We run travelling science exhibitions and build each station to order for the museum that hires it. We need an animatronic T-rex head: a bare head and neck mechanism on its own base, which a visitor brings to life with a foot pump.

1. Volume: two a year. This is a middle-priced exhibit, with no budget for tooling.
2. Movement: the neck lifts at least 18°, the head nods at least 18° and the jaw opens at least 24°. While running, we want a neck lift every 8 s, a nod every 4 s and a bite every 2 s, or faster.
3. Energy: only our foot pump, with no electricity. It gives 200 cm³ of free air a tread, at up to 4 bar. Its hose ends in a male G1/8 thread.
4. Visitor's effort: movement starts within five treads, and goes on at one tread every 1.5 s. It stops by itself when the treading stops.
5. Stopping: one hand control lets all parts sink to rest within 5 s.
6. Size: at rest it fits a case 900 x 320 x 500 mm high inside. In motion it stays within 900 mm of table length and 760 mm above the table.
7. Mass: under 15 kg, so that one person can lift it.
8. Abuse: a barrier keeps visitors at the pump, but somebody will lean over. Nose and chin must each take 100 N downward or 50 N sideways without damage, and the exhibit must not tip. We can drill the table for M8 bolts.
9. Appearance: the works stay in view, without skin or covers, and the outline reads as a tyrannosaur from across a hall.
10. Upkeep: air parts and bearings are catalogue items that our crew can change with hand tools.

## Design

**What the pump and the leaning visitor ask for**

The pump gives 200 cm³ every 1.5 s, or 133 cm³/s of free air, so every movement has to be small and light. I estimate neck and cylinders at 1.9 kg, and skull and jaw at 1.6 kg. About the neck axis that makes 16 N x 0.42 m + 19 N x 0.12 m = 9 N m. About the head axis it is 16 N x 0.15 m = 2.4 N m.

The hand load is far larger. 100 N on the nose, 0.62 m ahead of the neck axis, adds 62 N m. No cylinder that this pump can feed will hold that. The links must therefore sink under a hand until the pistons meet their bumpers, and the structure carries the load from there.

**Three levers, three cylinders**

I could put all cylinders in the base and pull the head and jaw by cables. That keeps the neck light, but cables stretch, need adjusting and hide the working principle. I put each cylinder beside the joint it moves, where a visitor can follow it.

The air bank shuts off below 2.7 bar, so I size at that pressure, less 15% for seal friction.

- Neck: 32 mm bore, 30 mm stroke, on a lever of at least 82 mm. It gives 15 N m against 9. A 25 mm bore would give 9.2 N m, which is no margin.
- Head: 25 mm bore, 15 mm stroke. Its lever falls from 50 to 34 mm as the head rises, which leaves 3.8 N m against 2.4. A 20 mm bore would give only 2.45.
- Jaw: 16 mm bore, 50 mm stroke, on a lever of at least 95.5 mm. It gives 4.4 N m against 4.2 from the stretched return spring less the jaw's weight, the tightest of the three.

Stroke over lever sets the travel: 20.6°, 20.3° and 27.4°.

The head returns by its weight. A tension spring shuts the jaw with 33 N on a 76 mm arm, or 2.5 N m, against an estimated 1.9 N m of weight and seal drag. Even at one bite every 2 s, shutting it by air would cost another 9 cm³ x 4 bar absolute / 2 s = 18 cm³/s, which the pump cannot spare. Air drives the neck both ways.

**Rhythm without electricity**

A bought air-logic bank holds a start valve, and a timer and a valve for each axis. The periods are 8, 4 and 2 s. A receiver of about 0.19 l reaches 3.1 bar after three treads. The start valve opens at 3.2 bar, so the fourth tread starts the show.

At 6, 3 and 1.5 s the cylinders would sweep 16.6 cm³/s, or about 67 cm³/s of free air at 3 bar. With tubes, timers and bleed I estimate 137 cm³/s, more than the pump gives. The slower periods cut the cylinders' share to 50 and the total to 120 cm³/s. A small bleed lets the receiver down after the last tread. A quarter-turn dump valve beside the near rail does it at once. A relief valve holds 4 bar.

**A base that does not tip**

The base is 40 x 40 slotted profile, 800 x 280 mm, with a middle rail under the post. At rest the nose stays above the base, so a downward push cannot tip it. Sideways, 50 N at 0.34 m makes 17 N m, against 118 N x 0.14 m = 16.5 N m from its own weight. It would just tip at rest, and with the nose raised to 0.68 m the push counts double, so two anchor brackets take M8 table bolts.

The post is the same profile. A folded column would need its own foot and nut plates. The profile brings slots for the side plates and core holes for the foot. A hand on the nose puts 80 N m into that foot. Four M5 screws come up through the middle rail into the core holes, and the rear pair sees about 1.2 kN each. Corner brackets alone would hold by friction in the slots.

**Sheet walls that draw the animal**

Cast or printed shells would hide the works, and castings need patterns. At two a year, laser-cut and bent 5052 sheet needs no tooling, and the outline costs nothing extra. The neck walls are 3 mm, the skull and jaw walls 1.9 mm. The neck's walls and top, the skull's walls and roof, and the crest are painted; the other sheet parts have a satin aluminium finish.

The skull narrows from 122 to 52 mm through two creases in each wall. Under a load on the nose, the compressed lower edges push the front creases inward and the rear ones outward. A strut holds the front pair apart, and two legs of the skull bulkhead tie the rear pair.

The jaw steps in from 78 to 36 mm. With 50 N sideways on the chin, each front wall carries 50 N x 172 mm / 34 mm = 250 N, and the 21 mm step turns that into 5.3 N m. The 1.9 mm step alone would see 97 MPa, half its yield, so a 3 mm bulkhead is screwed behind it. A keel plate joins the walls below.

**Pivots between thin walls**

Thin sheet cannot hold a bearing square. On the neck and head axes, a turned 6061 barrel ties the neck's walls together and holds a ball bearing in each end. The neck has 6901 bearings on a 12 mm shaft. The sideways load gives 31 N m / 66 mm = 470 N each, within the static rating of this size. The head has 6900 bearings on 10 mm. The left bearing locates. The right seat is 0.3 mm deeper, so the clamped inner rings do not load the balls. Press fits would send the crew to a press, so the seats are H7: 0 to 0.021 mm over size, for rings 0 to 0.009 mm under. The bearings slide in by hand, and the neck's walls keep them there. The price is play at the nose, from the seats alone at worst 0.03 mm x (620 + 357) mm / 66 mm = 0.4 mm to each side.

The jaw swings on dry PTFE-lined bushes. At 230 N over 8 x 9.5 mm they see 3 MPa. Both sit in one reamed bore. They are pressed in, so the tool kit needs a screw puller that draws the old ones out and the new ones in.

Shafts and pins are 420 stainless, tempered and ground. The neck cylinder can push back with 71 N m / 82 mm = 870 N. At mid-span of its 10 mm pin that is about 160 MPa. Flats on journals and holders stop the pivots turning in their walls.

**Tubes across two joints**

Four 4 mm tubes rise in front of the post. Two end at the neck cylinder. The other two pass under the neck shaft, where they bend little, and one goes on under the head shaft to the jaw. Three saddles guide them. Meter-out elbows on the ports set the speeds, and meter-in throttles at the bank slow the lifting and opening strokes.

**Stacking it up and taking it apart**

Each link is stacked on its left wall and closed by the right one, so every pivot goes in along its own axis. Clinch nuts spare the crew from holding loose nuts. To change a neck or head cylinder, the right-hand walls come off.

**Check against the brief**

Not yet in the model below: the barrier's screen, the dump valve's move to the visitors' side of it, and the puller for the jaw bushes. All three hold up its release.

1. Volume and cost: no tooling is needed; not costed, so quotes are still to be asked for.
2. Movement: travel is met by calculation for neck and head, at 20.6° and 20.3°. The jaw's stroke allows 27.4°, but it has only 5% of torque in hand at 2.7 bar, so its full opening is to be tested. Periods of 8, 4 and 2 s are the slowest allowed, and air timers drift with pressure, so they are to be timed while somebody treads.
3. Energy: met, with a female G1/8 coupling and no electrics.
4. Effort: four treads by calculation, and the bank shuts off below 2.7 bar once the treading stops. Steady running, at 120 of 133 cm³/s, is to be tested.
5. Stopping: missed from the pump. The barrier's screen would put the dump valve out of reach there, so the valve must move to the visitors' side of it. Its place on the barrier and the length of its tube are to be worked out with the screen. I expect about 2 s; to be tested from there.
6. Size: met. It is 800 x 280 x 450 mm at rest. In motion it takes about 803 mm of length and 685 mm of height.
7. Mass: about 12 kg by estimate; to be weighed.
8. Abuse: tipping is met once bolted down: with the nose raised, 34 N m less 16.5 N m of weight pulls the far bolt, 0.18 m from the tipping edge, with about 100 N. Strength is to be tested. I am least sure of the jaw walls under a sideways push on the chin, and of the ends of the neck's top flanges; the stresses in both are to be worked out before release. The cylinders' end stops are open too: a hand on the nose puts 37 N m / 50 mm = 740 N on the head's and 870 N on the neck's, above their thrust of 490 and 800 N at the rated 10 bar. The makers must confirm these loads and the jaw's, or the links need fixed stops.
9. Appearance: met for the open works; how the outline reads across a hall is to be tested. The open linkages pinch, so the barrier is essential. Somebody will lean over it, so keeping hands out is still missed: it must carry a clear screen too high to reach over, its height to be worked out from ISO 13857 and from how far off the barrier stands.
10. Upkeep: met for the ball bearings, which are standard sizes and slide out of their seats, at the cost of some play at the nose. Air parts change with hand tools, but only the jaw cylinder has a catalogue type so far. Types for all the others, the valve bank and two cylinders among them, are to be chosen, and their mounts checked. The jaw bushes wait for their screw puller.

design.py (build123d, millimetres) builds the pieces and their assembly, and ends with product, the parts list, where each made piece names the folder of its shop programs. Its other words: bodies: what moves as one, the first standing still; joins: how the copies of a body hold; joints: a tree, each at 0 in the pose drawn; holds_by: the pair that keeps a setting, or hand, or load; loops: pins that close a linkage; springs: their two ends; cables: drawn only; order: each copy with the way it comes from, and how far; show: about six seconds of the product at work; yearly: how many are made in a year; spec: the ratings, loads, sizes and flows of such a product; drives: what moves each axis; tools: tool points with their payload. Part 1 of 3:

FILE: design.py
"""Skinless animatronic T-rex head: neck, head and jaw on three air cylinders, worked by a visitor's foot pump."""
from math import atan2, cos, degrees, pi, radians, tan

from build123d import *


# ---------------------------------------------------------------- sizes
# Sheet gauges; every bend has an inside radius of one thickness.
THIN, SHEET, PLATE = 1.21, 1.9, 3.04
FLANGE, FLANGE_HOLE = 12.5, 6.2  # flat of a screwed flange, and its hole from the bend
CLEAR = {3: 3.4, 4: 4.5, 5: 5.5, 6: 6.4}  # ISO 273 clearance holes
CLINCH = {3: (4.2, 6.3, 1.5), 4: (5.4, 7.9, 2)}  # self-clinching nuts: hole, body, height
PITCH = {3: 0.5, 4: 0.7, 5: 0.8, 6: 1, 10: 1.25}  # M10 is the fine thread of piston rods
G18, G18_PITCH = 9.73, 0.907  # ISO 228 G1/8
LEAD_IN, SMALL_EDGE = 0.4, 0.3
RUN, SLIDE, END_PLAY = 0.04, 0.01, 0.3  # off a pin that runs, off a g6 shaft, and each side of an eye
SEAT_SLIDE, PEG_PRESS = 0.01, 0.1  # on an H7 bearing seat, and on an end cap's pegs
DRAW_UP = 0.1  # off each end of a bearing shaft, so that its screws clamp the inner rings
PILOT_PLAY = 0.15  # off a journal or spigot that goes into a hole of a wall
WASHER = {5: (5.3, 10, 1), 6: (6.4, 12, 1.6)}  # ISO 7089

# Base: 40 x 40 profile of the 20 series, 6 mm slots for M5 T-nuts.
BASE_LENGTH, BASE_WIDTH, RAIL, CAP = 800, 280, 40, 3
SLOT_AT, SLOT_MOUTH, SLOT_LIP, SLOT_WIDTH, SLOT_DEPTH, CORE_HOLE = 10, 6, 2, 11.5, 6, 4.2
HOLLOW_LONG, HOLLOW_WIDE = 24, 10
LONG_RAIL, END_RAIL, RAIL_Y = BASE_LENGTH - 2 * RAIL, BASE_WIDTH - 2 * CAP, (BASE_WIDTH - RAIL) / 2
CORNER, CORNER_WIDTH, CORNER_WALL, CORNER_HOLE = 28, 20, 4.5, 18
ANCHOR_X, ANCHOR_WIDTH, ANCHOR_PITCH = 275, 64, 44
ANCHOR_FOOT, ANCHOR_BOLT = 30, 9  # foot for an M8 table bolt
POST_X, POST_LENGTH = 315, 304
POST_TAP, FOOT_SINK_D, FOOT_SINK = 20, 9.5, 6.5  # four M5 screws go up through the middle rail into the post's core holes
NUT_HALF, NUT_DEPTH, NUT_BALL, NUT_BALL_AT = 5, 5.2, 3, 6.5  # T-nuts; those in the post hold their place by a sprung ball

# Axes. Each link is drawn in side view about its own axis: x toward the tail, z up.
NECK_X, NECK_Z, NECK_SLOPE, NECK_LENGTH = 245, 334, 15, 280
HEAD_NOD, JAW_AXIS, JAW_GAPE = 11, (-34, -82), 6.5
NECK_RANGE, HEAD_RANGE, JAW_RANGE = 20.6, 20.3, 27.4  # from bumper to bumper of each cylinder

# Post sides, about the neck axis.
POST_HALF, POST_TOP, POST_BOTTOM, POST_STEP = 45, 13, -196, 47
POST_FRONT_TOP, POST_FRONT_LEAN = -15, 8.5
POST_BOLT_Z, NECK_TAIL_PIN = (5, -188), (28, -186)
FRONT_FROM, FRONT_LENGTH = 55, 68  # down the sloping edge
BRACE_SCREW, BRACE_WINDOW = 7, 36  # of the plates between the post's sides and the neck's

# Neck. Corners are x, z and radius.
NECK_HALF, NECK_TOP, NECK_WEB = 39, 24, (-276, 4)
NECK_EDGE, NECK_FLAT, NECK_HOLE = NECK_TOP - 2 * PLATE, 15, 9  # where the flange begins, its flat and its holes
NECK_OUTLINE = [(NECK_WEB[1], NECK_EDGE, 0), (21, 12, 6), (21, -4, 6), (-29, -89, 10), (-52, -89, 10),
                (-236, -21, 20), (-301, -21, 19), (-301, NECK_EDGE, 19)]
NECK_WINDOW = [(-144, -7, 3), (-31, -6, 8), (-19, -17, 4), (-47, -66, 9)]
NECK_TIE_HOLE, TIE_HOLE = (-216, 2), 3
BELLY_FROM, BELLY_LENGTH = 3, 92  # up the lower edge from its corner
NECK_ROD_PIN, HEAD_TAIL_PIN = (-41, -73), (-155, -4)

# Skull. A crease is x, top and bottom.
SKULL_HALF, CHEEK_ANGLE, NOSE_ANGLE = 61, 26.5, 6
BROW_CREASE, CHEEK_CREASE, NOSE_CREASE = (-96, 56, -81), (-167, 30, -64), (-299, 30, -79)
SKULL_BACK = [(-71, -90, 20), (-32, -97, 20), (-17, -95, 6), (18, -8, 20), (13, 25, 0)]
LIP = [(-243, -78, 4), (-214, -63, 4)]
NOSE_TIP = [(-357, 1, 0), (-369, -44, 0)]
NOSTRIL, NOSTRIL_WIDTH = [(-350, -5), (-318, 11)], 7
SNOUT_HOLE, SNOUT_HOLE_D = (-270, -10), 20
SNOUT_WINDOW = [(-246, 8, 7), (-182, 25, 5), (-184, -31, 22), (-214, -35, 30), (-247, -31, 11)]
EYE_WINDOW = [(-143, 35, 13), (-116, 38, 13), (-116, 12, 20), (-141, -15, 25), (-149, -38, 3.5), (-157, -38, 3.5), (-156, -5, 40)]
TEMPLE_WINDOW = [(-79, 33, 3), (-8, 13, 4), (-79, -32, 4)]
THROAT_WINDOW = [(-12, -20, 3), (-26, -19, 6), (-64, -44, 6), (-48, -63, 6), (-30, -67, 5)]
HEAD_ROD_PIN, JAW_TAIL_PIN = (-73, -45), (-127, 59)
CREST_TOP, CREST_HALF, CREST_RIDGE, CREST_SLOPE = 54, 9.5, -270, 22
CREST_SEAM = 0.8  # the ridge is too narrow for the brake and is folded in two halves
BULKHEAD_X, BULKHEAD_Z, BULKHEAD_WINDOW = -97, (-32, 48), (88, 44)
BULKHEAD_SCREW_Z = (42, 8, -26)
BULKHEAD_FOOT_Z, BULKHEAD_GAP = (-76, -60), 86  # two legs straddle the jaw and tie the brow creases at their lower ends
SNOUT_TIE, TIE_D = (-176, -52), 8  # a strut that keeps the cheek creases apart at their lower ends
BROW_HALF, BROW_SLOT, BROW_SLOT_CORNER, BROW_SCREWS, BROW_TAP = 14, (-19, 13), 3.5, (-25, 18), 9.5
ROOF_LAP = 17  # the roof laps so far onto the snout
BROW_OUTLINE = [(-43, 0, 0), (23, 0, 0), (23, 6, 2), (-24, 24, 3), (-30, 17, 4.5), (-39, 20, 2)]  # along and above the forehead

# Jaw.
JAW_HALF, CHIN_HALF, JAW_STEP, JAW_STEP_Z = 39, 18, -140, (-9, -100)
CHIN_X, CHIN_Z = -312, (-61, -74)
JAW_BACK = [(-106, JAW_STEP_Z[1], 20), (17, -30, 6), (17, 16, 16), (-72, 9, 10), (-107, -4, 10)]
JAW_GUM = [(-170, -14, 10), (-227, -61, 4)]
KEEL_X, KEEL_EDGE, KEEL_SCREWS, KEEL_MARGIN = (-285, -146), JAW_STEP_Z[1], 5, 10  # flanges and plate that close the jaw below
JAW_WINDOWS = [[(-294, -72, 5), (-246, -73, 3), (-269, -93, 5), (-283, -93, 5), (-294, -81, 5)],
               [(-247, -93, 2), (-225, -72, 4), (-172, -73, 4), (-172, -94, 4)],
               [(-204, -59, 3), (-172, -30, 4), (-172, -59, 4)]]
JAW_BACK_WINDOW = [(-117, -41, 5), (-117, -86, 5), (-14, -25, 3), (-17, -15, 3), (-66, -24, 20)]
JAW_TIE_HOLE, JAW_ROD_PIN = (-156, -67), (-112, -22)
STEP_SCREW_Y, STEP_SCREW_Z, STEP_WINDOW = 27.5, (-16, -42, -68, -94), (24, 36)
KEEL_TAB_SCREW_Y, KEEL_RISE = 7.5, 45

# Pivots: ISO 15 bearings 6901 and 6900 as bore, outside, inner ring
NECK_BEARING, HEAD_BEARING, BEARING_WIDTH = (12, 24, 15.8), (10, 22, 13.8), 6
HOUSING_D, HOUSING_SQUARE, HOUSING_TAP, SHOULDER, SEAT_DEPTH, BEARING_HOLE = 37, 21.8, 7, 2, 6.05, 19
SEAT_FLOAT = 0.3  # the right seat is so much deeper: its bearing stops on the spacer, and the shaft's screws do not clamp through the balls
SPACER_WALL, SPACER_PLAY, RING_RELIEF = 1.5, 0.5, 1  # a housing's bore centres its spacer, and is relieved behind each inner ring
DOWEL, DOWEL_LENGTH, DOWEL_PITCH, DOWEL_SUNK, DOWEL_FIT = 3, 8, 30.6, 5.5, 0.02  # ISO 2338, tight in the housing and free in the wall
DOWEL_HOLES = DOWEL + DOWEL_FIT, 3.2  # in a wall: the front dowel of each pair locates its housing, and the back one only clocks it
BIG_SQUARE, SMALL_SQUARE, BIG_FLANGE, SMALL_FLANGE, HOLDER_FLANGE, HOLDER_BOSS = 19, 16, 33, 29, 7, 13.5
SPIGOT, FLOOR, UNREAMED, PIN_TAPER = 1.8, 2, 0.5, 1  # a holder's spigot and floor, the last of its bore, and the lead-in of its pin
JOURNALS, JOURNAL_SUNK = {12: (10, 9, 6), 10: (8, 7, 5)}, 0.3  # ends that sit straight in a wall, by shaft: diameter, across flats, thread
JAW_SHAFT, BARREL_WAIST = 8, 16
BUSH_D, BUSH_LENGTH, BUSH_FLANGE, BUSH_LIP, BUSH_PRESS, BUSH_PLAY = 10, 9.5, 15, 1, 0.03, 0.03  # ISO 3547 flanged bush, its bore as pressed in
BIG_PIN, SMALL_PIN = 10, 5
END_SCREW = {10: 6, 8: 5, 5: 3}  # thread in each end of a pin that sits in holders, by its diameter
END_THREAD = {6: 13, 5: 12, 4: 10, 3: 8}  # and its depth
CLIP_GROOVE, CLIP_D, CLIP_WIDTH, CLIP_SLOT, CLIP_END = 4, 9, 0.7, 0.8, 2  # DIN 6799 4
POST_IN, NECK_IN, SKULL_IN, JAW_IN = POST_HALF - PLATE, NECK_HALF - PLATE, SKULL_HALF - SHEET, JAW_HALF - SHEET
BEARING_IN = NECK_IN - SEAT_DEPTH
BEARING_OUT = BEARING_IN + BEARING_WIDTH
BIG_HOLDER, SMALL_HOLDER = SKULL_IN - BEARING_OUT, SKULL_IN - JAW_HALF - BUSH_LIP - END_PLAY

# Air cylinders: bore, stroke, outside, tail pin to body, body, rod, rod thread, pin to shoulder, thread length, eye width and radius, pin,
# port, and the ports from the body's ends. Neck and head have compact types of typical sizes
NECK_AIR = dict(bore=32, stroke=30, size=45, tail=20, body=53, rod=12, thread=10, shoulder=104, tip=22, eye=26, rim=11, pin=BIG_PIN, port=G18, ports=(7, 7))
HEAD_AIR = dict(bore=25, stroke=15, size=40, tail=18, body=40, rod=12, thread=10, shoulder=62, tip=18, eye=16, rim=11, pin=BIG_PIN, port=5, ports=(7, 7))
# The jaw has a pen cylinder with a tail clevis, type CJ2D16 (shorter than ISO 6432): 85 + stroke from its 5 mm pin to the tip of its M5 rod
JAW_AIR = dict(bore=16, stroke=50, size=20, tail=10, body=97, rod=5, thread=5, shoulder=120, tip=15, eye=18.3, rim=8, pin=SMALL_PIN, port=5, ports=(5, 8))
PEN_TUBE, PEN_COVERS, PEN_NOSE, PEN_SLOT = 17, (9.5, 12.5), (10, 8), 6.5
PORTS, PORT_BOSS = {5: (4, 0), G18: (6.5, 4.5)}, 13.8  # thread length and boss height of an M5 and a G1/8 port
BAR, HAND = 4, 100  # the relief valve's setting, and the newtons of a hand down on nose or chin (half that sideways)
# ISO 12240-4 rod ends, series K, by bore: head, ball width, head width, centre to end, shank, thread depth.
ROD_END = {10: (28, 14, 10.5, 43, 15, 20), 5: (18, 8, 6, 27, 9, 12)}
THIN_NUT = {10: (16, 5), 5: (8, 2.5)}  # ISO 4035: across flats, height
EXTENSION, EXTENSION_D, EXTENSION_HEAD, EXTENSION_HEX, EXTENSION_SOCKET, EXTENSION_THREAD = 89, 10, 30, 14, 15, 25

# Jaw spring, with crossed open loops that are coned down to ease them; its lengths are inside the loops. At 0.86 N/mm it pulls 33 N shut (120 long) and
# 64 N open (156 long): 2.5 N m to shut the jaw against 0.6 N m of weight and 1.3 N m of seal drag; 580 MPa in the loops and 400 in the coils, of 1690
SPRING_Y, SPRING_POST_Z, SPRING_BAR_AT, SPRING_OFF = 22, 42, (-76, 0), 14
SPRING_D, SPRING_WIRE, SPRING_COILS, SPRING_LOOP, SPRING_WOUND_IN = 19, 2, 33.25, 10, 6  # the last is its initial tension in newtons
SPRING_FREE = (SPRING_COILS + 1) * SPRING_WIRE + 2 * SPRING_LOOP
STUD_D, STUD_NECK, STUD_GROOVE, SPRING_POST = 8, 5, 2.5, 18

# Air parts on the base
AIR_Z, FILTER_X, INLET_Y, PORT_HOLE = 68, -22, 60, 10
BRACKET_FOOT, BRACKET_HOLE, BRACKET_WIDTH, BRACKET_TOP = 20, 9, 34, 9
VENT_X, VENT_PITCH, VENT_Y, VENT_Z, VENT_WIDTH, VENT_LENGTH = 140, 26, -122, 54, 44, 52
DUMP_X, DUMP_Y, DUMP_SIZE, DUMP_SCREW, CRADLE_WIDTH, CRADLE_Y, CRADLE_WALL = 56, -74, 21, 7, 38, (-122, -58), 7
TRAY_X, TRAY_LENGTH, TRAY_Y, TRAY_EDGE = 178, 170, (2, 118), 8
RECEIVER_X, RECEIVER_D, RECEIVER_LENGTH, RECEIVER_WALL, RECEIVER_END, RECEIVER_TILT = -18, 36, 230, 1, 8, 35  # 0.2 l, low in the far bay
STATIONS, STATION_PITCH, BANK_Y, BANK_DEPTH, BANK_HEIGHT, BANK_SEAM, BANK_BOLT_Y = 8, 20, 34, 56, 16, 1.2, 46
TIMER_STATIONS, VALVE_STATIONS, COLLET = (1, 3, 5), (2, 4, 6), 3  # between the start valve and the exhaust block
BANK_PORTS = {"supply": (0, 0, 6), "jaw": (2, 0, 4), "head": (4, 0, 4), "neck down": (6, -4.7, 4), "neck": (6, 4.7, 4)}  # station, off its middle, tube
THROTTLE_D, THROTTLE_LENGTH, THROTTLE_NEEDLE, TIE_LOOP, TIE_WIDTH = 9, 22, 13, 12.9, 4.6
FILTER_LENGTH, CHECK_LENGTH, BRANCH_PITCH, BRANCH_REACH, UNION_LENGTH, COUPLING_LENGTH = 20, 36, 13, 22, 18, 26
ELBOWS = {5: (9, 18, 7.5, 17), G18: (14, 14.5, 7.5, 21)}  # flow controls by port: body, height, level and reach of the outlet
SEAL_RING = (10.2, 13.4, 1)  # DIN 7603 A 10 x 13.5
SADDLE_PAD, SADDLE_WALL, SADDLE_GAP, SADDLE_HEIGHT = 14, 1.5, 8, 22  # tube guides
POST_SADDLE, NECK_SADDLES = (23, -124), [(-80, 7), (-236, 4)]


# ---------------------------------------------------------------- sheet metal and placing
def rounded(corners):
    """A face through corners (x, y, radius)."""
    face = Face(Wire.make_polygon([c[:2] for c in corners]))
    for x, y, radius in corners:
        if radius:
            face = face.fillet_2d(radius, [face.vertices().sort_by_distance((x, y, 0))[0]])
    return face


def onto(panel, points):
    """Side-view points (x, z, ...) in the coordinates of a panel."""
    found = []
    for x, z, *rest in points:
        point = Vector(x, 0, z)
        point += Vector(0, (panel.origin - point).dot(panel.z_dir) / panel.z_dir.Y, 0)
        local = panel.to_local_coords(point)
        found.append((local.X, local.Y, *rest))
    return found


class Fold:
    """A bend on the edge a-b of a panel whose metal lies left of that edge. A positive angle folds toward the panel's
    normal; with none, the next panel runs straight across the link. plane: the next panel, x along the bend from b."""

    def __init__(self, panel, a, b, angle=None, t=SHEET, short=(0, 0)):
        start, end = panel.from_local_coords(a[:2]), panel.from_local_coords(b[:2])
        along, normal = (start - end).normalized(), panel.z_dir
        start, end = start - along * short[0], end + along * short[1]
        if angle is None:
            angle = degrees(atan2(-normal.Y, -normal.cross(along).Y))
        centre, hinge = end + normal * (2 * t if angle > 0 else -t), Axis((0, 0, 0), along)
        self.t, self.angle, self.length = t, angle, (start - end).length
        self.axis = Axis(centre, along if angle > 0 else -along)
        self.section = Face(Wire.make_polygon([start, end, end + normal * t, start + normal * t]))
        self.plane = Plane(centre + (end - centre).rotate(hinge, angle), along, normal.rotate(hinge, angle))
        self.root = [(0, 0, 0), (self.length, 0, 0)]

    def bend(self):
        revolve(self.section, self.axis, abs(self.angle))

    def flange(self, depth=FLANGE, corner=2):
        self.bend()
        outline = rounded([*self.root, (self.length, depth, corner), (0, depth, corner)])
        extrude(self.plane * outline, amount=self.t, dir=self.plane.z_dir)

    def then(self, flat, angle):
        """The next bend, parallel to this one, after so much flat."""
        return Fold(self.plane, (self.length, flat), (0, flat), angle, self.t)

    def seats(self, count, margin, inset=FLANGE_HOLE):
        """Evenly spaced screw seats on the flange's outer face, left and right."""
        spots = [margin + k * (self.length - 2 * margin) / max(count - 1, 1) for k in range(count)]
        points = [self.plane.from_local_coords((x, inset)) for x in spots]
        return [Plane((p.X, s * p.Y, p.Z), (0, 1, 0), -self.plane.z_dir).location for s in SIDES for p in points]


class Lid:
    """A cover that lies on two pairs of flanges, with one bend across it where their faces meet."""

    def __init__(self, first, second):
        a, b = -first.plane.z_dir, -second.plane.z_dir
        along = Vector(0, 1, 0).cross(a)
        start = Vector(first.plane.origin.X, 0, first.plane.origin.Z)
        ridge = start + along * (second.plane.origin - start).dot(b) / along.dot(b)
        self.angle = a.get_angle(b)
        self.plane = Plane(ridge - along * SHEET * tan(radians(self.angle / 2)), along, a)

    def fold(self, half):
        return Fold(self.plane, (0, -half), (0, half), -self.angle)


def at(point, y):
    """A seat at a side-view point, y from the middle, facing outward."""
    return Location((point[0], y, point[1]), (-90 if y > 0 else 90, 0, 0))


def both(point, half):
    return [at(point, s * half) for s in SIDES]


def square(point, half, pitch):
    return [seat * corner for seat in both(point, half) for corner in GridLocations(pitch, pitch, 2, 2).local_locations]


def lifted(seats, height):
    return [seat * Pos(0, 0, height) for seat in seats]


def behind(seats, depth):
    return [seat * Pos(0, 0, -depth) * Rot(180, 0, 0) for seat in seats]


def on(link, seats):
    return [link * seat for seat in seats]


def spot(link, point, y=0):
    return (link * Pos(point[0], y, point[1])).position


def aimed(tail, head):
    """A cylinder's place: z from its tail pin to its rod pin, y across."""
    return Plane(tail, Vector(0, 1, 0).cross(head - tail), head - tail).location


def pierce(seats, d, depth=8):
    for seat in seats:
        add(Solid.make_cylinder(d / 2, depth, Plane(seat * Pos(0, 0, -depth / 2))), mode=Mode.SUBTRACT)


def pilot(d, flats, play=0):
    """A round with two flats: it locates a pivot in its wall and keeps it from turning."""
    with BuildSketch() as section:
        Circle((d - play) / 2)
        Rectangle(d, flats - play, mode=Mode.INTERSECT)
    return section.sketch


def pilot_hole(point, half, size):
    extrude(at(point, half) * pilot(*size[:2]), amount=PLATE + 1, both=True, mode=Mode.SUBTRACT)


def spigot(bore):
    """The pilot of a holder with that bore."""
    return bore + 4, bore + 2


def round_bar(d, z0, z1, mode=Mode.ADD, seat=Location()):
    add(Solid.make_cylinder(d / 2, z1 - z0, Plane(seat * Pos(0, 0, z0))), mode=mode)


def hex_bar(across, z0, z1, mode=Mode.ADD):
    with BuildSketch(Plane.XY.offset(z0)) as hexagon:
        RegularPolygon(across / 2, 6, major_radius=False)
    extrude(hexagon.sketch, amount=z1 - z0, mode=mode)


def blind_hole(d, depth, seat):
    """A tapped hole, with its tapping drill's run-on and point."""
    core, run_on = round(d - PITCH[d], 1), depth + 3 * PITCH[d]
    half = rounded([(0, 0, 0), (d / 2, 0, 0), (d / 2, -depth, 0), (core / 2, -depth, 0), (core / 2, -run_on, 0), (0, -run_on - 0.3 * core, 0)])
    add(Solid.revolve(Plane.XZ * half, 360, Axis.Z).moved(seat), mode=Mode.SUBTRACT)


def break_rims(part, *diameters, size=LEAD_IN):
    """Chamfers the circles of those diameters on the two end faces."""
    ends = part.edges().filter_by(GeomType.CIRCLE).group_by(Axis.Z)
    chamfer([e for e in ends[0] + ends[-1] if any(abs(2 * e.radius - d) < 1e-3 for d in diameters)], size)


SIDES = (-1, 1)  # the animal's left, toward the visitor, and its right
FLIP, ALONG_X, AGAINST_X, ACROSS = Rot(180, 0, 0), Rot(0, 90, 0), Rot(0, -90, 0), Rot(-90, 0, 0)
POST = Pos(NECK_X, 0, NECK_Z)
NECK = POST * Rot(0, NECK_SLOPE, 0)
HEAD_AXIS, AXIS = (-NECK_LENGTH, 0), (0, 0)
SKULL = NECK * Pos(-NECK_LENGTH, 0, 0) * Rot(0, -NECK_SLOPE - HEAD_NOD, 0)
JAW = SKULL * Pos(JAW_AXIS[0], 0, JAW_AXIS[1]) * Rot(0, JAW_GAPE, 0)

# The right skull side from the back to the nose, and its five flanges.
TEMPLE = Plane.XZ.offset(-SKULL_HALF)
CHEEK = Fold(TEMPLE, BROW_CREASE[:2], BROW_CREASE[::2], CHEEK_ANGLE)
CHEEK_END = onto(CHEEK.plane, [(CHEEK_CREASE[0], z, 0) for z in CHEEK_CREASE[1:]])
SNOUT = Fold(CHEEK.plane, *CHEEK_END, -CHEEK_ANGLE)
SNOUT_END = onto(SNOUT.plane, [(NOSE_CREASE[0], z, 0) for z in NOSE_CREASE[1:]])
NOSE = Fold(SNOUT.plane, *SNOUT_END, NOSE_ANGLE)
NOSE_END = onto(NOSE.plane, NOSE_TIP)
ROOF_FLANGE = Fold(TEMPLE, SKULL_BACK[-1], BROW_CREASE[:2], short=(0, 5))
BROW_FLANGE = Fold(CHEEK.plane, CHEEK.root[1], CHEEK_END[0], short=(5, 5))
SNOUT_FLANGE = Fold(SNOUT.plane, SNOUT.root[1], SNOUT_END[0], short=(4, 4))
BRIDGE_FLANGE = Fold(NOSE.plane, NOSE.root[1], NOSE_END[0], short=(4, 3))
TIP_FLANGE = Fold(NOSE.plane, *NOSE_END, short=(3, 0))
SNOUT_HALF, SNOUT_TOP = SNOUT.plane.origin.Y, SNOUT_FLANGE.plane.origin.Z
ROOF, NOSE_LID = Lid(BROW_FLANGE, ROOF_FLANGE), Lid(TIP_FLANGE, BRIDGE_FLANGE)
SNOUT_SEATS, LAP_X = SNOUT_FLANGE.seats(5, 6), CHEEK_CREASE[0] - ROOF_LAP
ROOF_SEATS = BROW_FLANGE.seats(3, 6) + ROOF_FLANGE.seats(3, 6) + [seat for seat in SNOUT_SEATS if seat.position.X > LAP_X]
CREST_SEATS = [seat for seat in SNOUT_SEATS if seat.position.X < LAP_X]
NOSE_SEATS = BRIDGE_FLANGE.seats(3, 6) + TIP_FLANGE.seats(3, 6)
BULKHEAD_SEATS = [at((BULKHEAD_X + 2 * SHEET + FLANGE_HOLE, z), s * SKULL_HALF) for s in SIDES for z in (*BULKHEAD_SCREW_Z, sum(BULKHEAD_FOOT_Z) / 2)]
SKULL_HOLDERS = [(AXIS, BIG_SQUARE, HEAD_BEARING[0]), (HEAD_ROD_PIN, SMALL_SQUARE, BIG_PIN), (JAW_AXIS, SMALL_SQUARE, JAW_SHAFT)]
BROW_PIN = ROOF.plane.to_local_coords(spot(Location(), JAW_TAIL_PIN))
BROW = ROOF.plane.location * Pos(BROW_PIN.X, 0, SHEET)  # on the forehead, under the jaw cylinder's pin
BROW_PIN_HEIGHT, BROW_GAP = BROW_PIN.Z - SHEET, JAW_AIR["eye"] + 2 * END_PLAY
BROW_SEATS = [Pos(x, 0, 0) * FLIP for x in BROW_SCREWS]
SPRING_POST_SEAT = Pos(BULKHEAD_X, SPRING_Y, SPRING_POST_Z) * AGAINST_X

# The right jaw side: two opposite bends step it in toward the chin.
JAW_FLANK = Plane.XZ.offset(-JAW_HALF)
JAW_STEP_IN = Fold(JAW_FLANK, *[(JAW_STEP + 2 * SHEET, z) for z in JAW_STEP_Z], 90)
JAW_STEP_FLAT = JAW_HALF - CHIN_HALF - 3 * SHEET
JAW_FRONT = JAW_STEP_IN.then(JAW_STEP_FLAT, -90)
CHIN_END = onto(JAW_FRONT.plane, [(CHIN_X + 2 * SHEET, z, 0) for z in CHIN_Z])
CHIN_FLANGE = Fold(JAW_FRONT.plane, *CHIN_END, 90)
CHIN_SEATS = CHIN_FLANGE.seats(1, CHIN_FLANGE.length / 2)
KEEL_FLANGE = Fold(JAW_FRONT.plane, *onto(JAW_FRONT.plane, [(x, KEEL_EDGE) for x in KEEL_X]), 90)
KEEL_SEATS = KEEL_FLANGE.seats(KEEL_SCREWS, KEEL_MARGIN)
STEP_SEATS = [Pos(JAW_STEP, s * STEP_SCREW_Y, z) * AGAINST_X for s in SIDES for z in STEP_SCREW_Z]
KEEL_TAB_SEATS = [Pos(JAW_STEP + SHEET + PLATE, s * KEEL_TAB_SCREW_Y, KEEL_EDGE + SHEET + FLANGE_HOLE) * ALONG_X for s in SIDES]


def brace_seats(length, half):
    return [at((2 * SHEET + FLANGE_HOLE, k * (length / 2 - BRACE_SCREW)), s * half) for s in SIDES for k in SIDES]


# The post's front plate and the neck's belly lie along the sloping edges of their sides.
FRONT = Pos(POST_FRONT_TOP, 0, POST_TOP) * Rot(0, -POST_FRONT_LEAN, 0) * Pos(0, 0, -FRONT_FROM - FRONT_LENGTH / 2)
(BELLY_X, BELLY_Z, _), (THROAT_X, THROAT_Z, _) = NECK_OUTLINE[4:6]
BELLY = Pos(BELLY_X, 0, BELLY_Z) * Rot(0, -degrees(atan2(BELLY_X - THROAT_X, THROAT_Z - BELLY_Z)), 0) * Pos(0, 0, BELLY_FROM + BELLY_LENGTH / 2)
FRONT_SEATS, BELLY_SEATS = brace_seats(FRONT_LENGTH, POST_HALF), brace_seats(BELLY_LENGTH, NECK_HALF)
POST_SEATS = [at((POST_X - NECK_X + k * SLOT_AT, z), s * RAIL / 2) * Rot(0, 0, 90) for s in SIDES for z in POST_BOLT_Z for k in SIDES]

# The right neck side and the flange under the neck's top.
NECK_FLANK = Plane.XZ.offset(-NECK_HALF)
NECK_FLANGE = Fold(NECK_FLANK, *[(x, NECK_EDGE) for x in NECK_WEB[::-1]], 90, PLATE)
NECK_TOP_SEATS = NECK_FLANGE.seats(5, 28, NECK_HOLE)
NECK_HOUSING_SEATS = square(AXIS, NECK_HALF, HOUSING_SQUARE) + square(HEAD_AXIS, NECK_HALF, HOUSING_SQUARE)
DOWEL_SPOTS = GridLocations(DOWEL_PITCH, 0, 2, 1).local_locations
DOWEL_SEATS = {link: [seat * place for seat in both(point, NECK_IN) for place in DOWEL_SPOTS] for link, point in (("Neck", AXIS), ("Head", HEAD_AXIS))}
DOWEL_BORES = [bore for seats in DOWEL_SEATS.values() for bore in zip(seats, DOWEL_HOLES * len(SIDES))]


# ---------------------------------------------------------------- base
def rail_section():
    """The T-slot profile."""
    face, lip, floor = RAIL / 2, RAIL / 2 - SLOT_LIP, RAIL / 2 - SLOT_DEPTH
    half = [(face + 1, SLOT_MOUTH / 2), (lip, SLOT_MOUTH / 2), (lip, SLOT_WIDTH / 2), (lip - 1, SLOT_WIDTH / 2), (floor, SLOT_WIDTH / 2 - (lip - 1 - floor))]
    with BuildSketch() as section:
        RectangleRounded(RAIL, RAIL, 1.5)
        with PolarLocations(0, 4), Locations((0, -SLOT_AT), (0, SLOT_AT)):
            Polygon(*half, *[(x, -y) for x, y in half[::-1]], align=None, mode=Mode.SUBTRACT)
        with PolarLocations(0, 2, angular_range=180):
            RectangleRounded(HOLLOW_LONG, HOLLOW_WIDE, 2, mode=Mode.SUBTRACT)
        with GridLocations(2 * SLOT_AT, 2 * SLOT_AT, 2, 2):
            Circle(CORE_HOLE / 2, mode=Mode.SUBTRACT)
    return section.sketch


def rail(length):
    with BuildPart() as part:
        extrude(rail_section(), amount=length / 2, both=True)
    return part.part


def make_long_rail():
    return rail(LONG_RAIL)


def make_end_rail():
    return rail(END_RAIL)


CORE_SPOTS = GridLocations(2 * SLOT_AT, 2 * SLOT_AT, 2, 2).local_locations
FOOT_SEATS = [Pos(RAIL / 2, 0, POST_X) * ALONG_X * core for core in CORE_SPOTS]  # on the middle rail's underside


def make_middle_rail():
    with BuildPart() as part:
        add(rail(LONG_RAIL))
        for seat in FOOT_SEATS:
            round_bar(CLEAR[5], -RAIL, 0, Mode.SUBTRACT, seat)
            round_bar(FOOT_SINK_D, -FOOT_SINK, 0, Mode.SUBTRACT, seat)
    return part.part


def make_post():
    with BuildPart() as part:
        add(rail(POST_LENGTH))
        for core in CORE_SPOTS:
            round_bar(5, -POST_LENGTH / 2, POST_TAP - POST_LENGTH / 2, Mode.SUBTRACT, core)
    return part.part


def angle_bracket(width, foot, height, t):
    """An angle with its heel on the y axis: the foot along +x, the upright along +z."""
    upright = Fold(Plane.XY, (2 * t, width / 2), (2 * t, -width / 2), 90, t)
    extrude(rounded([(2 * t, -width / 2, 0), (foot, -width / 2, 3), (foot, width / 2, 3), (2 * t, width / 2, 0)]), amount=t, dir=(0, 0, 1))
    upright.flange(height - 2 * t, 3)


ANCHOR_SEATS = [Pos(0, k * ANCHOR_PITCH / 2, RAIL / 2 + SLOT_AT) * ALONG_X * Rot(0, 0, 90) for k in SIDES]


def make_anchor_bracket():
    with BuildPart() as part:
        angle_bracket(ANCHOR_WIDTH, ANCHOR_FOOT + PLATE, RAIL, PLATE)
        pierce(ANCHOR_SEATS, CLEAR[5])
        pierce([Pos(ANCHOR_FOOT - ANCHOR_BOLT, 0, 0)], ANCHOR_BOLT)
    return part.part


def make_right_post_side():
    flank, step_x = Plane.XZ.offset(-POST_HALF), POST_STEP - 2 * PLATE
    step = Fold(flank, (step_x, POST_BOTTOM), (step_x, POST_TOP), 90, PLATE)
    flat = POST_HALF - RAIL / 2 - 4 * PLATE
    foot_x = POST_FRONT_TOP + (POST_TOP - POST_BOTTOM) * tan(radians(POST_FRONT_LEAN))
    with BuildPart() as part:
        with BuildSketch(flank):
            add(rounded([(step_x, POST_BOTTOM, 0), (step_x, POST_TOP, 0), (POST_FRONT_TOP, POST_TOP, 3), (foot_x, POST_BOTTOM, 3)]))
        extrude(amount=PLATE)
        pilot_hole(AXIS, POST_HALF, JOURNALS[NECK_BEARING[0]])
        pilot_hole(NECK_TAIL_PIN, POST_HALF, JOURNALS[BIG_PIN])
        step.flange(flat, 0)
        step.then(flat, -90).flange(POST_X + RAIL / 2 - NECK_X - POST_STEP - PLATE)
        pierce(POST_SEATS, CLEAR[5])
        pierce(on(FRONT, FRONT_SEATS), CLEAR[3])
    return part.part


def mirrored(right):
    with BuildPart() as part:
        add(right)
        mirror(about=Plane.XZ, mode=Mode.REPLACE)
    return part.part


def make_left_post_side():
    return mirrored(make_right_post_side())


def channel(web, half, low, high, corner=2, depth=FLANGE):
    """A web from -half to half across, with a flange folded up on each side."""
    edge = half - 2 * SHEET
    extrude(web * rounded([(-edge, low, 0), (edge, low, 0), (edge, high, 0), (-edge, high, 0)]), amount=SHEET, dir=web.z_dir)
    Fold(web, (edge, low), (edge, high), 90).flange(depth, corner)
    Fold(web, (-edge, high), (-edge, low), 90).flange(depth, corner)


def brace(length, half):
    """A channel with a round window, between two walls."""
    with BuildPart() as part:
        channel(Plane.YZ, half, -length / 2, length / 2)
        pierce([ALONG_X], BRACE_WINDOW)
        pierce(brace_seats(length, half), CLINCH[3][0])
    return part.part


def make_post_front():
    return brace(FRONT_LENGTH, POST_IN)


# ---------------------------------------------------------------- neck, skull and jaw
def make_right_neck_side():
    with BuildPart() as part:
        with BuildSketch(NECK_FLANK):
            add(rounded(NECK_OUTLINE))
            add(rounded(NECK_WINDOW), mode=Mode.SUBTRACT)
            for points, d in ([AXIS, HEAD_AXIS], BEARING_HOLE), ([NECK_TIE_HOLE], TIE_HOLE):
                with Locations(*points):
                    Circle(d / 2, mode=Mode.SUBTRACT)
        extrude(amount=PLATE)
        NECK_FLANGE.flange(NECK_FLAT)
        pilot_hole(NECK_ROD_PIN, NECK_HALF, JOURNALS[BIG_PIN])
        pilot_hole(HEAD_TAIL_PIN, NECK_HALF, spigot(BIG_PIN))
        for seat, d in DOWEL_BORES:
            pierce([seat], d)
        pierce(NECK_TOP_SEATS, CLINCH[3][0])
        pierce(NECK_HOUSING_SEATS + on(BELLY, BELLY_SEATS) + square(HEAD_TAIL_PIN, NECK_HALF, BIG_SQUARE), CLEAR[3])
    return part.part


def make_left_neck_side():
    return mirrored(make_right_neck_side())


def make_neck_belly():
    return brace(BELLY_LENGTH, NECK_IN)


def make_neck_top():
    front, back = NECK_WEB
    with BuildPart() as part:
        with BuildSketch(Plane.XY.offset(NECK_TOP)), Locations(((front + back) / 2, 0)):
            RectangleRounded(back - front, 2 * NECK_HALF, 3)
        extrude(amount=SHEET)
        pierce(NECK_TOP_SEATS, CLEAR[3])
    return part.part


def make_right_skull_side():
    with BuildPart() as part:
        with BuildSketch(TEMPLE):
            add(rounded([(*BROW_CREASE[:2], 0), (*BROW_CREASE[::2], 0), *SKULL_BACK]))
            add(rounded(TEMPLE_WINDOW), mode=Mode.SUBTRACT)
            add(rounded(THROAT_WINDOW), mode=Mode.SUBTRACT)
        extrude(amount=SHEET)
        CHEEK.bend()
        with BuildSketch(CHEEK.plane):
            add(rounded(CHEEK.root + CHEEK_END))
            add(rounded(onto(CHEEK.plane, EYE_WINDOW)), mode=Mode.SUBTRACT)
        extrude(amount=SHEET)
        SNOUT.bend()
        with BuildSketch(SNOUT.plane):
            add(rounded(SNOUT.root + SNOUT_END + onto(SNOUT.plane, LIP)))
            add(rounded(onto(SNOUT.plane, SNOUT_WINDOW)), mode=Mode.SUBTRACT)
            with Locations(*onto(SNOUT.plane, [SNOUT_HOLE])):
                Circle(SNOUT_HOLE_D / 2, mode=Mode.SUBTRACT)
        extrude(amount=SHEET)
        NOSE.bend()
        with BuildSketch(NOSE.plane):
            add(rounded(NOSE.root + NOSE_END))
            front, back = map(Vector, onto(NOSE.plane, NOSTRIL))
            SlotCenterPoint((front + back) / 2, back, NOSTRIL_WIDTH, mode=Mode.SUBTRACT)
        extrude(amount=SHEET)
        for fold in ROOF_FLANGE, BROW_FLANGE, SNOUT_FLANGE, BRIDGE_FLANGE, TIP_FLANGE:
            fold.flange()
        pierce(ROOF_SEATS + CREST_SEATS + NOSE_SEATS, CLINCH[3][0], 5)
        pierce(BULKHEAD_SEATS + both(SNOUT_TIE, SNOUT_HALF), CLEAR[3])
        for point, pitch, shaft in SKULL_HOLDERS:
            pilot_hole(point, SKULL_HALF, spigot(shaft))
            pierce(square(point, SKULL_HALF, pitch), CLEAR[3])
    return part.part


def make_left_skull_side():
    return mirrored(make_right_skull_side())


def make_skull_roof():
    slope = ROOF.plane.x_dir.get_angle(Vector(1, 0, 0))
    front = (SNOUT_TOP - ROOF.plane.origin.Z) / ROOF.plane.x_dir.Z + 2 * SHEET * tan(radians(slope / 2))
    ridge, lap = ROOF.fold(SKULL_HALF), Fold(ROOF.plane, (front, SNOUT_HALF), (front, -SNOUT_HALF), slope)
    with BuildPart() as part:
        with BuildSketch(ROOF.plane):
            add(rounded([(front, -SNOUT_HALF, 0), (0, -SKULL_HALF, 0), (0, SKULL_HALF, 0), (front, SNOUT_HALF, 0)]))
            with Locations((BROW_PIN.X + sum(BROW_SLOT) / 2, 0)):
                RectangleRounded(BROW_SLOT[1] - BROW_SLOT[0], BROW_GAP + 1, BROW_SLOT_CORNER, mode=Mode.SUBTRACT)
        extrude(amount=SHEET)
        ridge.flange(ridge.plane.to_local_coords(spot(Location(), SKULL_BACK[-1])).Y)
        lap.flange(lap.plane.origin.X - LAP_X)
        pierce(ROOF_SEATS + on(BROW, BROW_SEATS), CLEAR[3], 5)
    return part.part


def make_nose_plate():
    tip, chin = (NOSE.plane.from_local_coords(p[:2]) for p in NOSE_END)
    low, ridge = NOSE_LID.plane.to_local_coords(chin).X, NOSE_LID.fold(tip.Y)
    top = ridge.plane.to_local_coords(NOSE.plane.from_local_coords(NOSE.root[1])).Y - 1
    with BuildPart() as part:
        with BuildSketch(NOSE_LID.plane):
            add(rounded([(low, -chin.Y, 2), (0, -tip.Y, 0), (0, tip.Y, 0), (low, chin.Y, 2)]))
        extrude(amount=SHEET)
        ridge.bend()
        with BuildSketch(ridge.plane):
            add(rounded([*ridge.root, (tip.Y + SNOUT_HALF, top, 2), (tip.Y - SNOUT_HALF, top, 2)]))
        extrude(amount=SHEET)
        pierce(NOSE_SEATS, CLEAR[3], 5)
    return part.part


def make_right_crest():
    """Half of the snout's ridge: a foot, a wall, and two flanges that meet the other half's."""
    wall = Plane.XZ.offset(-CREST_HALF)
    front, back = NOSE_CREASE[0] + 1, CHEEK_CREASE[0] - 5
    top, bottom = CREST_TOP - 2 * THIN, SNOUT_TOP + 2 * THIN
    corners = [(front, bottom, 0), (back, bottom, 0), (back, top, 0), (CREST_RIDGE, top, 0),
               (front, top - (CREST_RIDGE - front) * tan(radians(CREST_SLOPE)), 0)]
    with BuildPart() as part:
        with BuildSketch(wall):
            add(rounded(corners))
        extrude(amount=THIN)
        Fold(wall, *corners[:2], -90, THIN, (0, back - LAP_X + 1)).flange(SNOUT_HALF - CREST_HALF - THIN)
        for edge, short in (corners[2:4], (0, 0.5)), (corners[3:], (0.5, 0)):
            Fold(wall, *edge, 90, THIN, short).flange(CREST_HALF - 2 * THIN - CREST_SEAM / 2, 0.5)
        pierce(CREST_SEATS, CLEAR[3], 5)
    return part.part


def make_left_crest():
    return mirrored(make_right_crest())


def make_skull_bulkhead():
    web, edge, gap = Plane.YZ.offset(BULKHEAD_X), SKULL_IN - 2 * SHEET, BULKHEAD_GAP / 2
    (knee, top), (sole, _) = BULKHEAD_Z, BULKHEAD_FOOT_Z
    right = [(gap, knee, 8), (gap, sole, 2), (edge, sole, 0), (edge, top, 0)]
    with BuildPart() as part:
        with BuildSketch(web):
            add(rounded(right + [(-y, z, radius) for y, z, radius in right[::-1]]))
            with Locations((0, 2)):
                RectangleRounded(*BULKHEAD_WINDOW, 10, mode=Mode.SUBTRACT)
        extrude(amount=SHEET)
        for low, high in BULKHEAD_Z, BULKHEAD_FOOT_Z:
            Fold(web, (edge, low), (edge, high), 90).flange(corner=4)
            Fold(web, (-edge, high), (-edge, low), 90).flange(corner=4)
        pierce(BULKHEAD_SEATS, CLINCH[3][0], 10)
        pierce([SPRING_POST_SEAT], CLEAR[4])
    return part.part


def make_snout_tie():
    half = SNOUT_HALF - SHEET
    with BuildPart() as part:
        round_bar(TIE_D, -half, half)
        break_rims(part, TIE_D)
        for end in Pos(0, 0, half), Pos(0, 0, -half) * FLIP:
            blind_hole(3, END_THREAD[3], end)
    return part.part


def make_brow_bracket():
    """The fork on the forehead in which the jaw cylinder hangs."""
    with BuildPart() as part:
        with BuildSketch(Plane.XZ):
            add(rounded(BROW_OUTLINE))
        extrude(amount=BROW_HALF, both=True)
        with BuildSketch(), Locations((sum(BROW_SLOT) / 2, 0)):
            RectangleRounded(BROW_SLOT[1] - BROW_SLOT[0], BROW_GAP, BROW_SLOT_CORNER)
        extrude(until=Until.LAST, mode=Mode.SUBTRACT)
        pierce([Pos(0, 0, BROW_PIN_HEIGHT) * Rot(90, 0, 0)], SMALL_PIN, 3 * BROW_HALF)
        for seat in BROW_SEATS:
            blind_hole(3, BROW_TAP, seat)
    return part.part


def make_right_jaw_side():
    with BuildPart() as part:
        with BuildSketch(JAW_FLANK):
            add(rounded([*[(JAW_STEP + 2 * SHEET, z, 0) for z in JAW_STEP_Z], *JAW_BACK]))
            add(rounded(JAW_BACK_WINDOW), mode=Mode.SUBTRACT)
            with Locations(SPRING_BAR_AT):
                Circle(CLEAR[4] / 2, mode=Mode.SUBTRACT)
        extrude(amount=SHEET)
        pilot_hole(AXIS, JAW_HALF, spigot(BUSH_D))
        pilot_hole(JAW_ROD_PIN, JAW_HALF, spigot(SMALL_PIN))
        JAW_STEP_IN.flange(JAW_STEP_FLAT, 0)
        JAW_FRONT.bend()
        with BuildSketch(JAW_FRONT.plane):
            add(rounded(JAW_FRONT.root + onto(JAW_FRONT.plane, JAW_GUM) + CHIN_END + onto(JAW_FRONT.plane, [(KEEL_X[0], KEEL_EDGE, 0)])))
            for window in JAW_WINDOWS:
                add(rounded(onto(JAW_FRONT.plane, window)), mode=Mode.SUBTRACT)
            with Locations(*onto(JAW_FRONT.plane, [JAW_TIE_HOLE])):
                Circle(TIE_HOLE / 2, mode=Mode.SUBTRACT)
        extrude(amount=SHEET)
        CHIN_FLANGE.flange()
        KEEL_FLANGE.flange()
        pierce(KEEL_SEATS, CLEAR[3], 5)
        pierce(CHIN_SEATS, CLEAR[3])
        pierce(STEP_SEATS + square(AXIS, JAW_HALF, SMALL_SQUARE) + square(JAW_ROD_PIN, JAW_HALF, SMALL_SQUARE), CLEAR[3])
    return part.part


def make_left_jaw_side():
    return mirrored(make_right_jaw_side())


def make_jaw_bulkhead():
    top, bottom = JAW_STEP_Z
    with BuildPart() as part:
        with BuildSketch(Plane.YZ.offset(JAW_STEP + SHEET)), Locations((0, (top + bottom) / 2)):
            RectangleRounded(2 * (JAW_IN - SHEET) - 0.4, top - bottom, 3)
            RectangleRounded(*STEP_WINDOW, 8, mode=Mode.SUBTRACT)
        extrude(amount=PLATE)
        pierce(STEP_SEATS, CLINCH[3][0], 12)
        pierce(KEEL_TAB_SEATS, CLEAR[3])
    return part.part


def make_keel_plate():
    """Joins the two keel flanges; a tab ties it to the bulkhead, and a rising tongue to the chin."""
    floor, half, back = Plane.XY.offset(KEEL_EDGE - SHEET), CHIN_HALF - 2 * SHEET - END_PLAY, JAW_STEP - SHEET
    tongue, slope = Fold(floor, (KEEL_X[0], half), (KEEL_X[0], -half), KEEL_RISE), (KEEL_X[0] - CHIN_X - 3 * SHEET) / cos(radians(KEEL_RISE))
    tip = tongue.then(slope, 90 - KEEL_RISE)
    with BuildPart() as part:
        with BuildSketch(floor), Locations(((KEEL_X[0] + back) / 2, 0)):
            Rectangle(back - KEEL_X[0], 2 * half)
        extrude(amount=SHEET)
        Fold(floor, (back, -half), (back, half), 90).flange()
        tongue.flange(slope, 0)
        tip.flange(CHIN_Z[0] - tip.plane.origin.Z)
        pierce(KEEL_SEATS + lifted(KEEL_TAB_SEATS, -PLATE) + CHIN_SEATS, CLINCH[3][0], 9)
    return part.part


def make_chin_plate():
    with BuildPart() as part:
        with BuildSketch(Plane.YZ.offset(CHIN_X)), Locations((0, sum(CHIN_Z) / 2)):
            RectangleRounded(2 * CHIN_HALF, CHIN_FLANGE.length, 2)
        extrude(amount=-SHEET)
        pierce(CHIN_SEATS, CLEAR[3])
    return part.part


# ---------------------------------------------------------------- pivots
def spacer_d(bearing):
    return bearing[0] + 2 * SPACER_WALL


def housing(bearing):
    """A barrel that ties the neck's two walls together and holds a bearing in each end; two dowels set it in each wall."""
    seat = bearing[1] + SEAT_SLIDE
    ends = Pos(0, 0, NECK_IN), Pos(0, 0, -NECK_IN) * FLIP
    with BuildPart() as part:
        round_bar(HOUSING_D, -NECK_IN, NECK_IN)
        round_bar(spacer_d(bearing) + SPACER_PLAY, -NECK_IN, NECK_IN, Mode.SUBTRACT)
        for end, depth in zip(ends, (SEAT_DEPTH + SEAT_FLOAT, SEAT_DEPTH)):
            round_bar(seat, -depth, 0, Mode.SUBTRACT, end)
            round_bar(bearing[1] - 2 * SHOULDER, -depth - RING_RELIEF, 0, Mode.SUBTRACT, end)
        break_rims(part, HOUSING_D, seat)
        for end in ends:
            for corner in GridLocations(HOUSING_SQUARE, HOUSING_SQUARE, 2, 2).local_locations:
                blind_hole(3, HOUSING_TAP, end * corner)
            for place in DOWEL_SPOTS:
                round_bar(DOWEL - DOWEL_FIT, -DOWEL_SUNK - UNREAMED, 0, Mode.SUBTRACT, end * place)
                round_bar(DOWEL - 0.2, -DOWEL_SUNK - 3 * UNREAMED, 0, Mode.SUBTRACT, end * place)
    return part.part


def make_neck_bearing_housing():
    return housing(NECK_BEARING)


def make_head_bearing_housing():
    return housing(HEAD_BEARING)


def holder(bore, flange, pitch, length):
    """A flanged cup for a pin's end, with a spigot in the sheet; origin on the face that lies against the sheet."""
    with BuildPart() as part:
        round_bar(flange, -HOLDER_FLANGE, 0)
        round_bar(HOLDER_BOSS, -length, 0)
        round_bar(bore, -length, -FLOOR - UNREAMED, Mode.SUBTRACT)
        round_bar(bore - 0.2, -length, -FLOOR, Mode.SUBTRACT)
        break_rims(part, flange, HOLDER_BOSS, bore)
        add(stub(*spigot(bore), SPIGOT))
        round_bar(CLEAR[END_SCREW[bore]], -FLOOR, SPIGOT, Mode.SUBTRACT)
        pierce(GridLocations(pitch, pitch, 2, 2).local_locations, 3, 3 * HOLDER_FLANGE)
    return part.part


def stub(d, flats, length):
    """A chamfered pilot that stands on z = 0."""
    with BuildPart() as part:
        round_bar(d - PILOT_PLAY, 0, length)
        chamfer(part.edges().sort_by(Axis.Z)[-1], SMALL_EDGE)
        extrude(pilot(d + 1, flats, PILOT_PLAY), amount=length, mode=Mode.INTERSECT)
    return part.part


def make_shaft_holder_10():
    return holder(BIG_PIN, BIG_FLANGE, BIG_SQUARE, BIG_HOLDER)


def make_shaft_holder_8():
    return holder(JAW_SHAFT, SMALL_FLANGE, SMALL_SQUARE, SMALL_HOLDER)


def make_head_rod_holder():
    """It reaches in to the rod end, so that the pin bends little and does not twist the wall."""
    return holder(BIG_PIN, SMALL_FLANGE, SMALL_SQUARE, SKULL_IN - ROD_END[BIG_PIN][1] / 2 - END_PLAY)


def make_jaw_rod_holder():
    return holder(SMALL_PIN, SMALL_FLANGE, SMALL_SQUARE, JAW_IN - ROD_END[SMALL_PIN][1] / 2 - END_PLAY)


def make_jaw_barrel():
    """A spool between the jaw's walls; its one reamed bore holds both bushes in line."""
    ends = Pos(0, 0, JAW_IN), Pos(0, 0, -JAW_IN) * FLIP
    with BuildPart() as part:
        round_bar(BARREL_WAIST, -JAW_IN, JAW_IN)
        for end in ends:
            round_bar(SMALL_FLANGE, -HOLDER_FLANGE, 0, seat=end)
        break_rims(part, SMALL_FLANGE)
        for end in ends:
            add(end * stub(*spigot(BUSH_D), SPIGOT))
            pierce(on(end, GridLocations(SMALL_SQUARE, SMALL_SQUARE, 2, 2).local_locations), 3, 3 * HOLDER_FLANGE)
        round_bar(BUSH_D, -JAW_HALF, JAW_HALF, Mode.SUBTRACT)
        break_rims(part, BUSH_D, size=SMALL_EDGE)
    return part.part

# Shafts and pins: nominal diameter, what comes off it, half length. The first three have journals beyond that, out to so far from the middle.
SHAFTS = {"neck_shaft": (NECK_BEARING[0], SLIDE, POST_IN - DRAW_UP, POST_HALF - JOURNAL_SUNK),
          "post_pin": (BIG_PIN, RUN, POST_IN, POST_HALF - JOURNAL_SUNK), "neck_pin": (BIG_PIN, RUN, NECK_IN, NECK_HALF - JOURNAL_SUNK),
          "head_shaft": (HEAD_BEARING[0], SLIDE, SKULL_IN - FLOOR - DRAW_UP), "head_tail_pin": (BIG_PIN, RUN, NECK_IN - FLOOR),
          "head_rod_pin": (BIG_PIN, RUN, SKULL_IN - FLOOR), "skull_pin": (JAW_SHAFT, RUN, SKULL_IN - FLOOR), "jaw_pin": (SMALL_PIN, RUN, JAW_IN - FLOOR)}


def journal_shaft(nominal, under, half, end):
    """Its shoulders space two walls, and its flatted journals sit in them."""
    d, flats, thread = JOURNALS[nominal]
    with BuildPart() as part:
        round_bar(nominal - under, -half, half)
        break_rims(part, nominal - under, size=SMALL_EDGE)
        for side in Location(), FLIP:
            add(side * Pos(0, 0, half) * stub(d, flats, end - half))
            blind_hole(thread, END_THREAD[thread], side * Pos(0, 0, end))
    return part.part


def pin_tip(nominal):
    """The diameter at which a pin's lead-in ends."""
    return 0.9 * nominal


def shaft(nominal, under, half):
    """Its ends stop on the floors of two holders."""
    thread, radius, tip = END_SCREW[nominal], (nominal - under) / 2, pin_tip(nominal) / 2
    with BuildPart() as part:
        with BuildSketch(Plane.XZ):
            Polygon((0, -half), (tip, -half), (radius, PIN_TAPER - half), (radius, half - PIN_TAPER), (tip, half), (0, half), align=None)
        revolve()
        for end in Pos(0, 0, half), Pos(0, 0, -half) * FLIP:
            blind_hole(thread, END_THREAD[thread], end)
    return part.part


def make_neck_shaft():
    return journal_shaft(*SHAFTS["neck_shaft"])


def make_post_pin():
    return journal_shaft(*SHAFTS["post_pin"])


def make_neck_pin():
    return journal_shaft(*SHAFTS["neck_pin"])


def make_head_shaft():
    return shaft(*SHAFTS["head_shaft"])


def make_head_tail_pin():
    return shaft(*SHAFTS["head_tail_pin"])


def make_head_rod_pin():
    return shaft(*SHAFTS["head_rod_pin"])


def make_skull_pin():
    return shaft(*SHAFTS["skull_pin"])


def make_jaw_pin():
    return shaft(*SHAFTS["jaw_pin"])


CLIP_AT = BROW_HALF + 0.05
BROW_PIN_HALF = CLIP_AT + CLIP_SLOT + CLIP_END


def make_brow_pin():
    with BuildPart() as part:
        round_bar(SMALL_PIN - RUN, -BROW_PIN_HALF, BROW_PIN_HALF)
        break_rims(part, SMALL_PIN - RUN)
        for end in Location(), FLIP:
            round_bar(SMALL_PIN, CLIP_AT, CLIP_AT + CLIP_SLOT, Mode.SUBTRACT, end)
            round_bar(CLIP_GROOVE, CLIP_AT, CLIP_AT + CLIP_SLOT, seat=end)
    return part.part


# Spacers and sleeves: bore, outside, length. Spacers bear on the inner rings only; sleeves centre the cylinders' eyes.
SLEEVES = {"neck_spacer": (12.1, spacer_d(NECK_BEARING), 2 * BEARING_IN), "head_spacer": (10.1, spacer_d(HEAD_BEARING), 2 * BEARING_IN),
           "neck_collar": (12.1, spacer_d(NECK_BEARING), POST_IN - BEARING_OUT),
           "neck_tail_sleeve": (10.1, 14, POST_IN - NECK_AIR["eye"] / 2 - END_PLAY),
           "neck_rod_sleeve": (10.1, 14, NECK_IN - ROD_END[10][1] / 2 - END_PLAY),
           "head_tail_sleeve": (10.1, 14, NECK_IN - BIG_HOLDER - HEAD_AIR["eye"] / 2 - END_PLAY)}


def sleeve(bore, outside, length):
    with BuildPart() as part:
        round_bar(outside, -length, 0)
        round_bar(bore, -length, 0, Mode.SUBTRACT)
        break_rims(part, outside, bore, size=SMALL_EDGE)
    return part.part


def make_neck_spacer():
    return sleeve(*SLEEVES["neck_spacer"])


def make_head_spacer():
    return sleeve(*SLEEVES["head_spacer"])


def make_neck_collar():
    return sleeve(*SLEEVES["neck_collar"])


def make_neck_tail_sleeve():
    return sleeve(*SLEEVES["neck_tail_sleeve"])


def make_neck_rod_sleeve():
    return sleeve(*SLEEVES["neck_rod_sleeve"])


def make_head_tail_sleeve():
    return sleeve(*SLEEVES["head_tail_sleeve"])


def make_extension_rod():
    """Screws on the head cylinder's rod at z = 0 and carries the rod end."""
    with BuildPart() as part:
        hex_bar(EXTENSION_HEX, 0, EXTENSION_HEAD)
        round_bar(EXTENSION_D, 0, EXTENSION)
        chamfer(part.edges().sort_by(Axis.Z)[-1], 2 * LEAD_IN)
        blind_hole(10, EXTENSION_SOCKET, FLIP)
    return part.part


def hook_groove(z):
    round_bar(STUD_D, z - STUD_GROOVE / 2, z + STUD_GROOVE / 2, Mode.SUBTRACT)
    round_bar(STUD_NECK, z - STUD_GROOVE / 2, z + STUD_GROOVE / 2)


def make_spring_post():
    with BuildPart() as part:
        round_bar(STUD_D, 0, SPRING_POST)
        break_rims(part, STUD_D)
        hook_groove(SPRING_OFF)
        blind_hole(4, END_THREAD[4], FLIP)
    return part.part


def make_spring_bar():
    with BuildPart() as part:
        round_bar(STUD_D, -JAW_IN, JAW_IN)
        break_rims(part, STUD_D)
        hook_groove(SPRING_Y)
        for end in Pos(0, 0, JAW_IN), Pos(0, 0, -JAW_IN) * FLIP:
            blind_hole(4, END_THREAD[4], end)
    return part.part


SPRING_TOP, SPRING_BOTTOM = spot(SKULL, (BULKHEAD_X - SPRING_OFF, SPRING_POST_Z), SPRING_Y), spot(JAW, SPRING_BAR_AT, SPRING_Y)
SPRING_FITTED = (SPRING_TOP - SPRING_BOTTOM).length + STUD_NECK  # the loops bear on the far sides of the grooves


def make_jaw_spring():
    with BuildPart() as part:
        round_bar(SPRING_D, 0, SPRING_FITTED)
        round_bar(SPRING_D - 2 * SPRING_WIRE, 0, SPRING_FITTED, Mode.SUBTRACT)
    return part.part


# ---------------------------------------------------------------- carriers of the air parts
BRACKET_SEATS = [Pos(2 * SHEET + BRACKET_HOLE, k * SLOT_AT, 0) for k in SIDES]
VENT_SEATS = [Pos(-RAIL_Y + SLOT_AT - VENT_Y, k * VENT_PITCH / 2, 0) for k in SIDES]
CRADLE_SEATS = [Pos(k * 6, SLOT_AT - RAIL_Y, 0) for k in SIDES]
DUMP_SEATS = [Pos(k * DUMP_SCREW, DUMP_Y + k * DUMP_SCREW, 0) for k in SIDES]
TRAY_SEATS = [Pos(k * (TRAY_LENGTH / 2 - TRAY_EDGE), y, 0) for y in (SLOT_AT, RAIL_Y - SLOT_AT) for k in SIDES]
STATION_SEATS = [Pos((k - (STATIONS - 1) / 2) * STATION_PITCH, 0, 0) for k in range(STATIONS)]
BANK_SEATS = [STATION_SEATS[k] * Pos(0, BANK_BOLT_Y, 0) for k in (0, -1)]
BANK_FRONT = Pos(0, 0, BANK_HEIGHT / 2) * Rot(90, 0, 0)
BANK_MOUTHS = {name: STATION_SEATS[k] * BANK_FRONT * Pos(off, 0, COLLET) for name, (k, off, _) in BANK_PORTS.items()}


def make_fitting_bracket():
    with BuildPart() as part:
        angle_bracket(BRACKET_WIDTH, BRACKET_FOOT, AIR_Z - RAIL + BRACKET_TOP, SHEET)
        pierce(BRACKET_SEATS, CLEAR[5])
        pierce([Pos(0, 0, AIR_Z - RAIL) * ALONG_X], PORT_HOLE)
    return part.part


def make_vent_bracket():
    with BuildPart() as part:
        angle_bracket(VENT_WIDTH, BRACKET_FOOT, VENT_Z - RAIL + BRACKET_TOP, SHEET)
        pierce(VENT_SEATS, CLEAR[5])
        pierce([Pos(0, k * VENT_PITCH / 2, VENT_Z - RAIL) * ALONG_X for k in SIDES], PORT_HOLE)
    return part.part
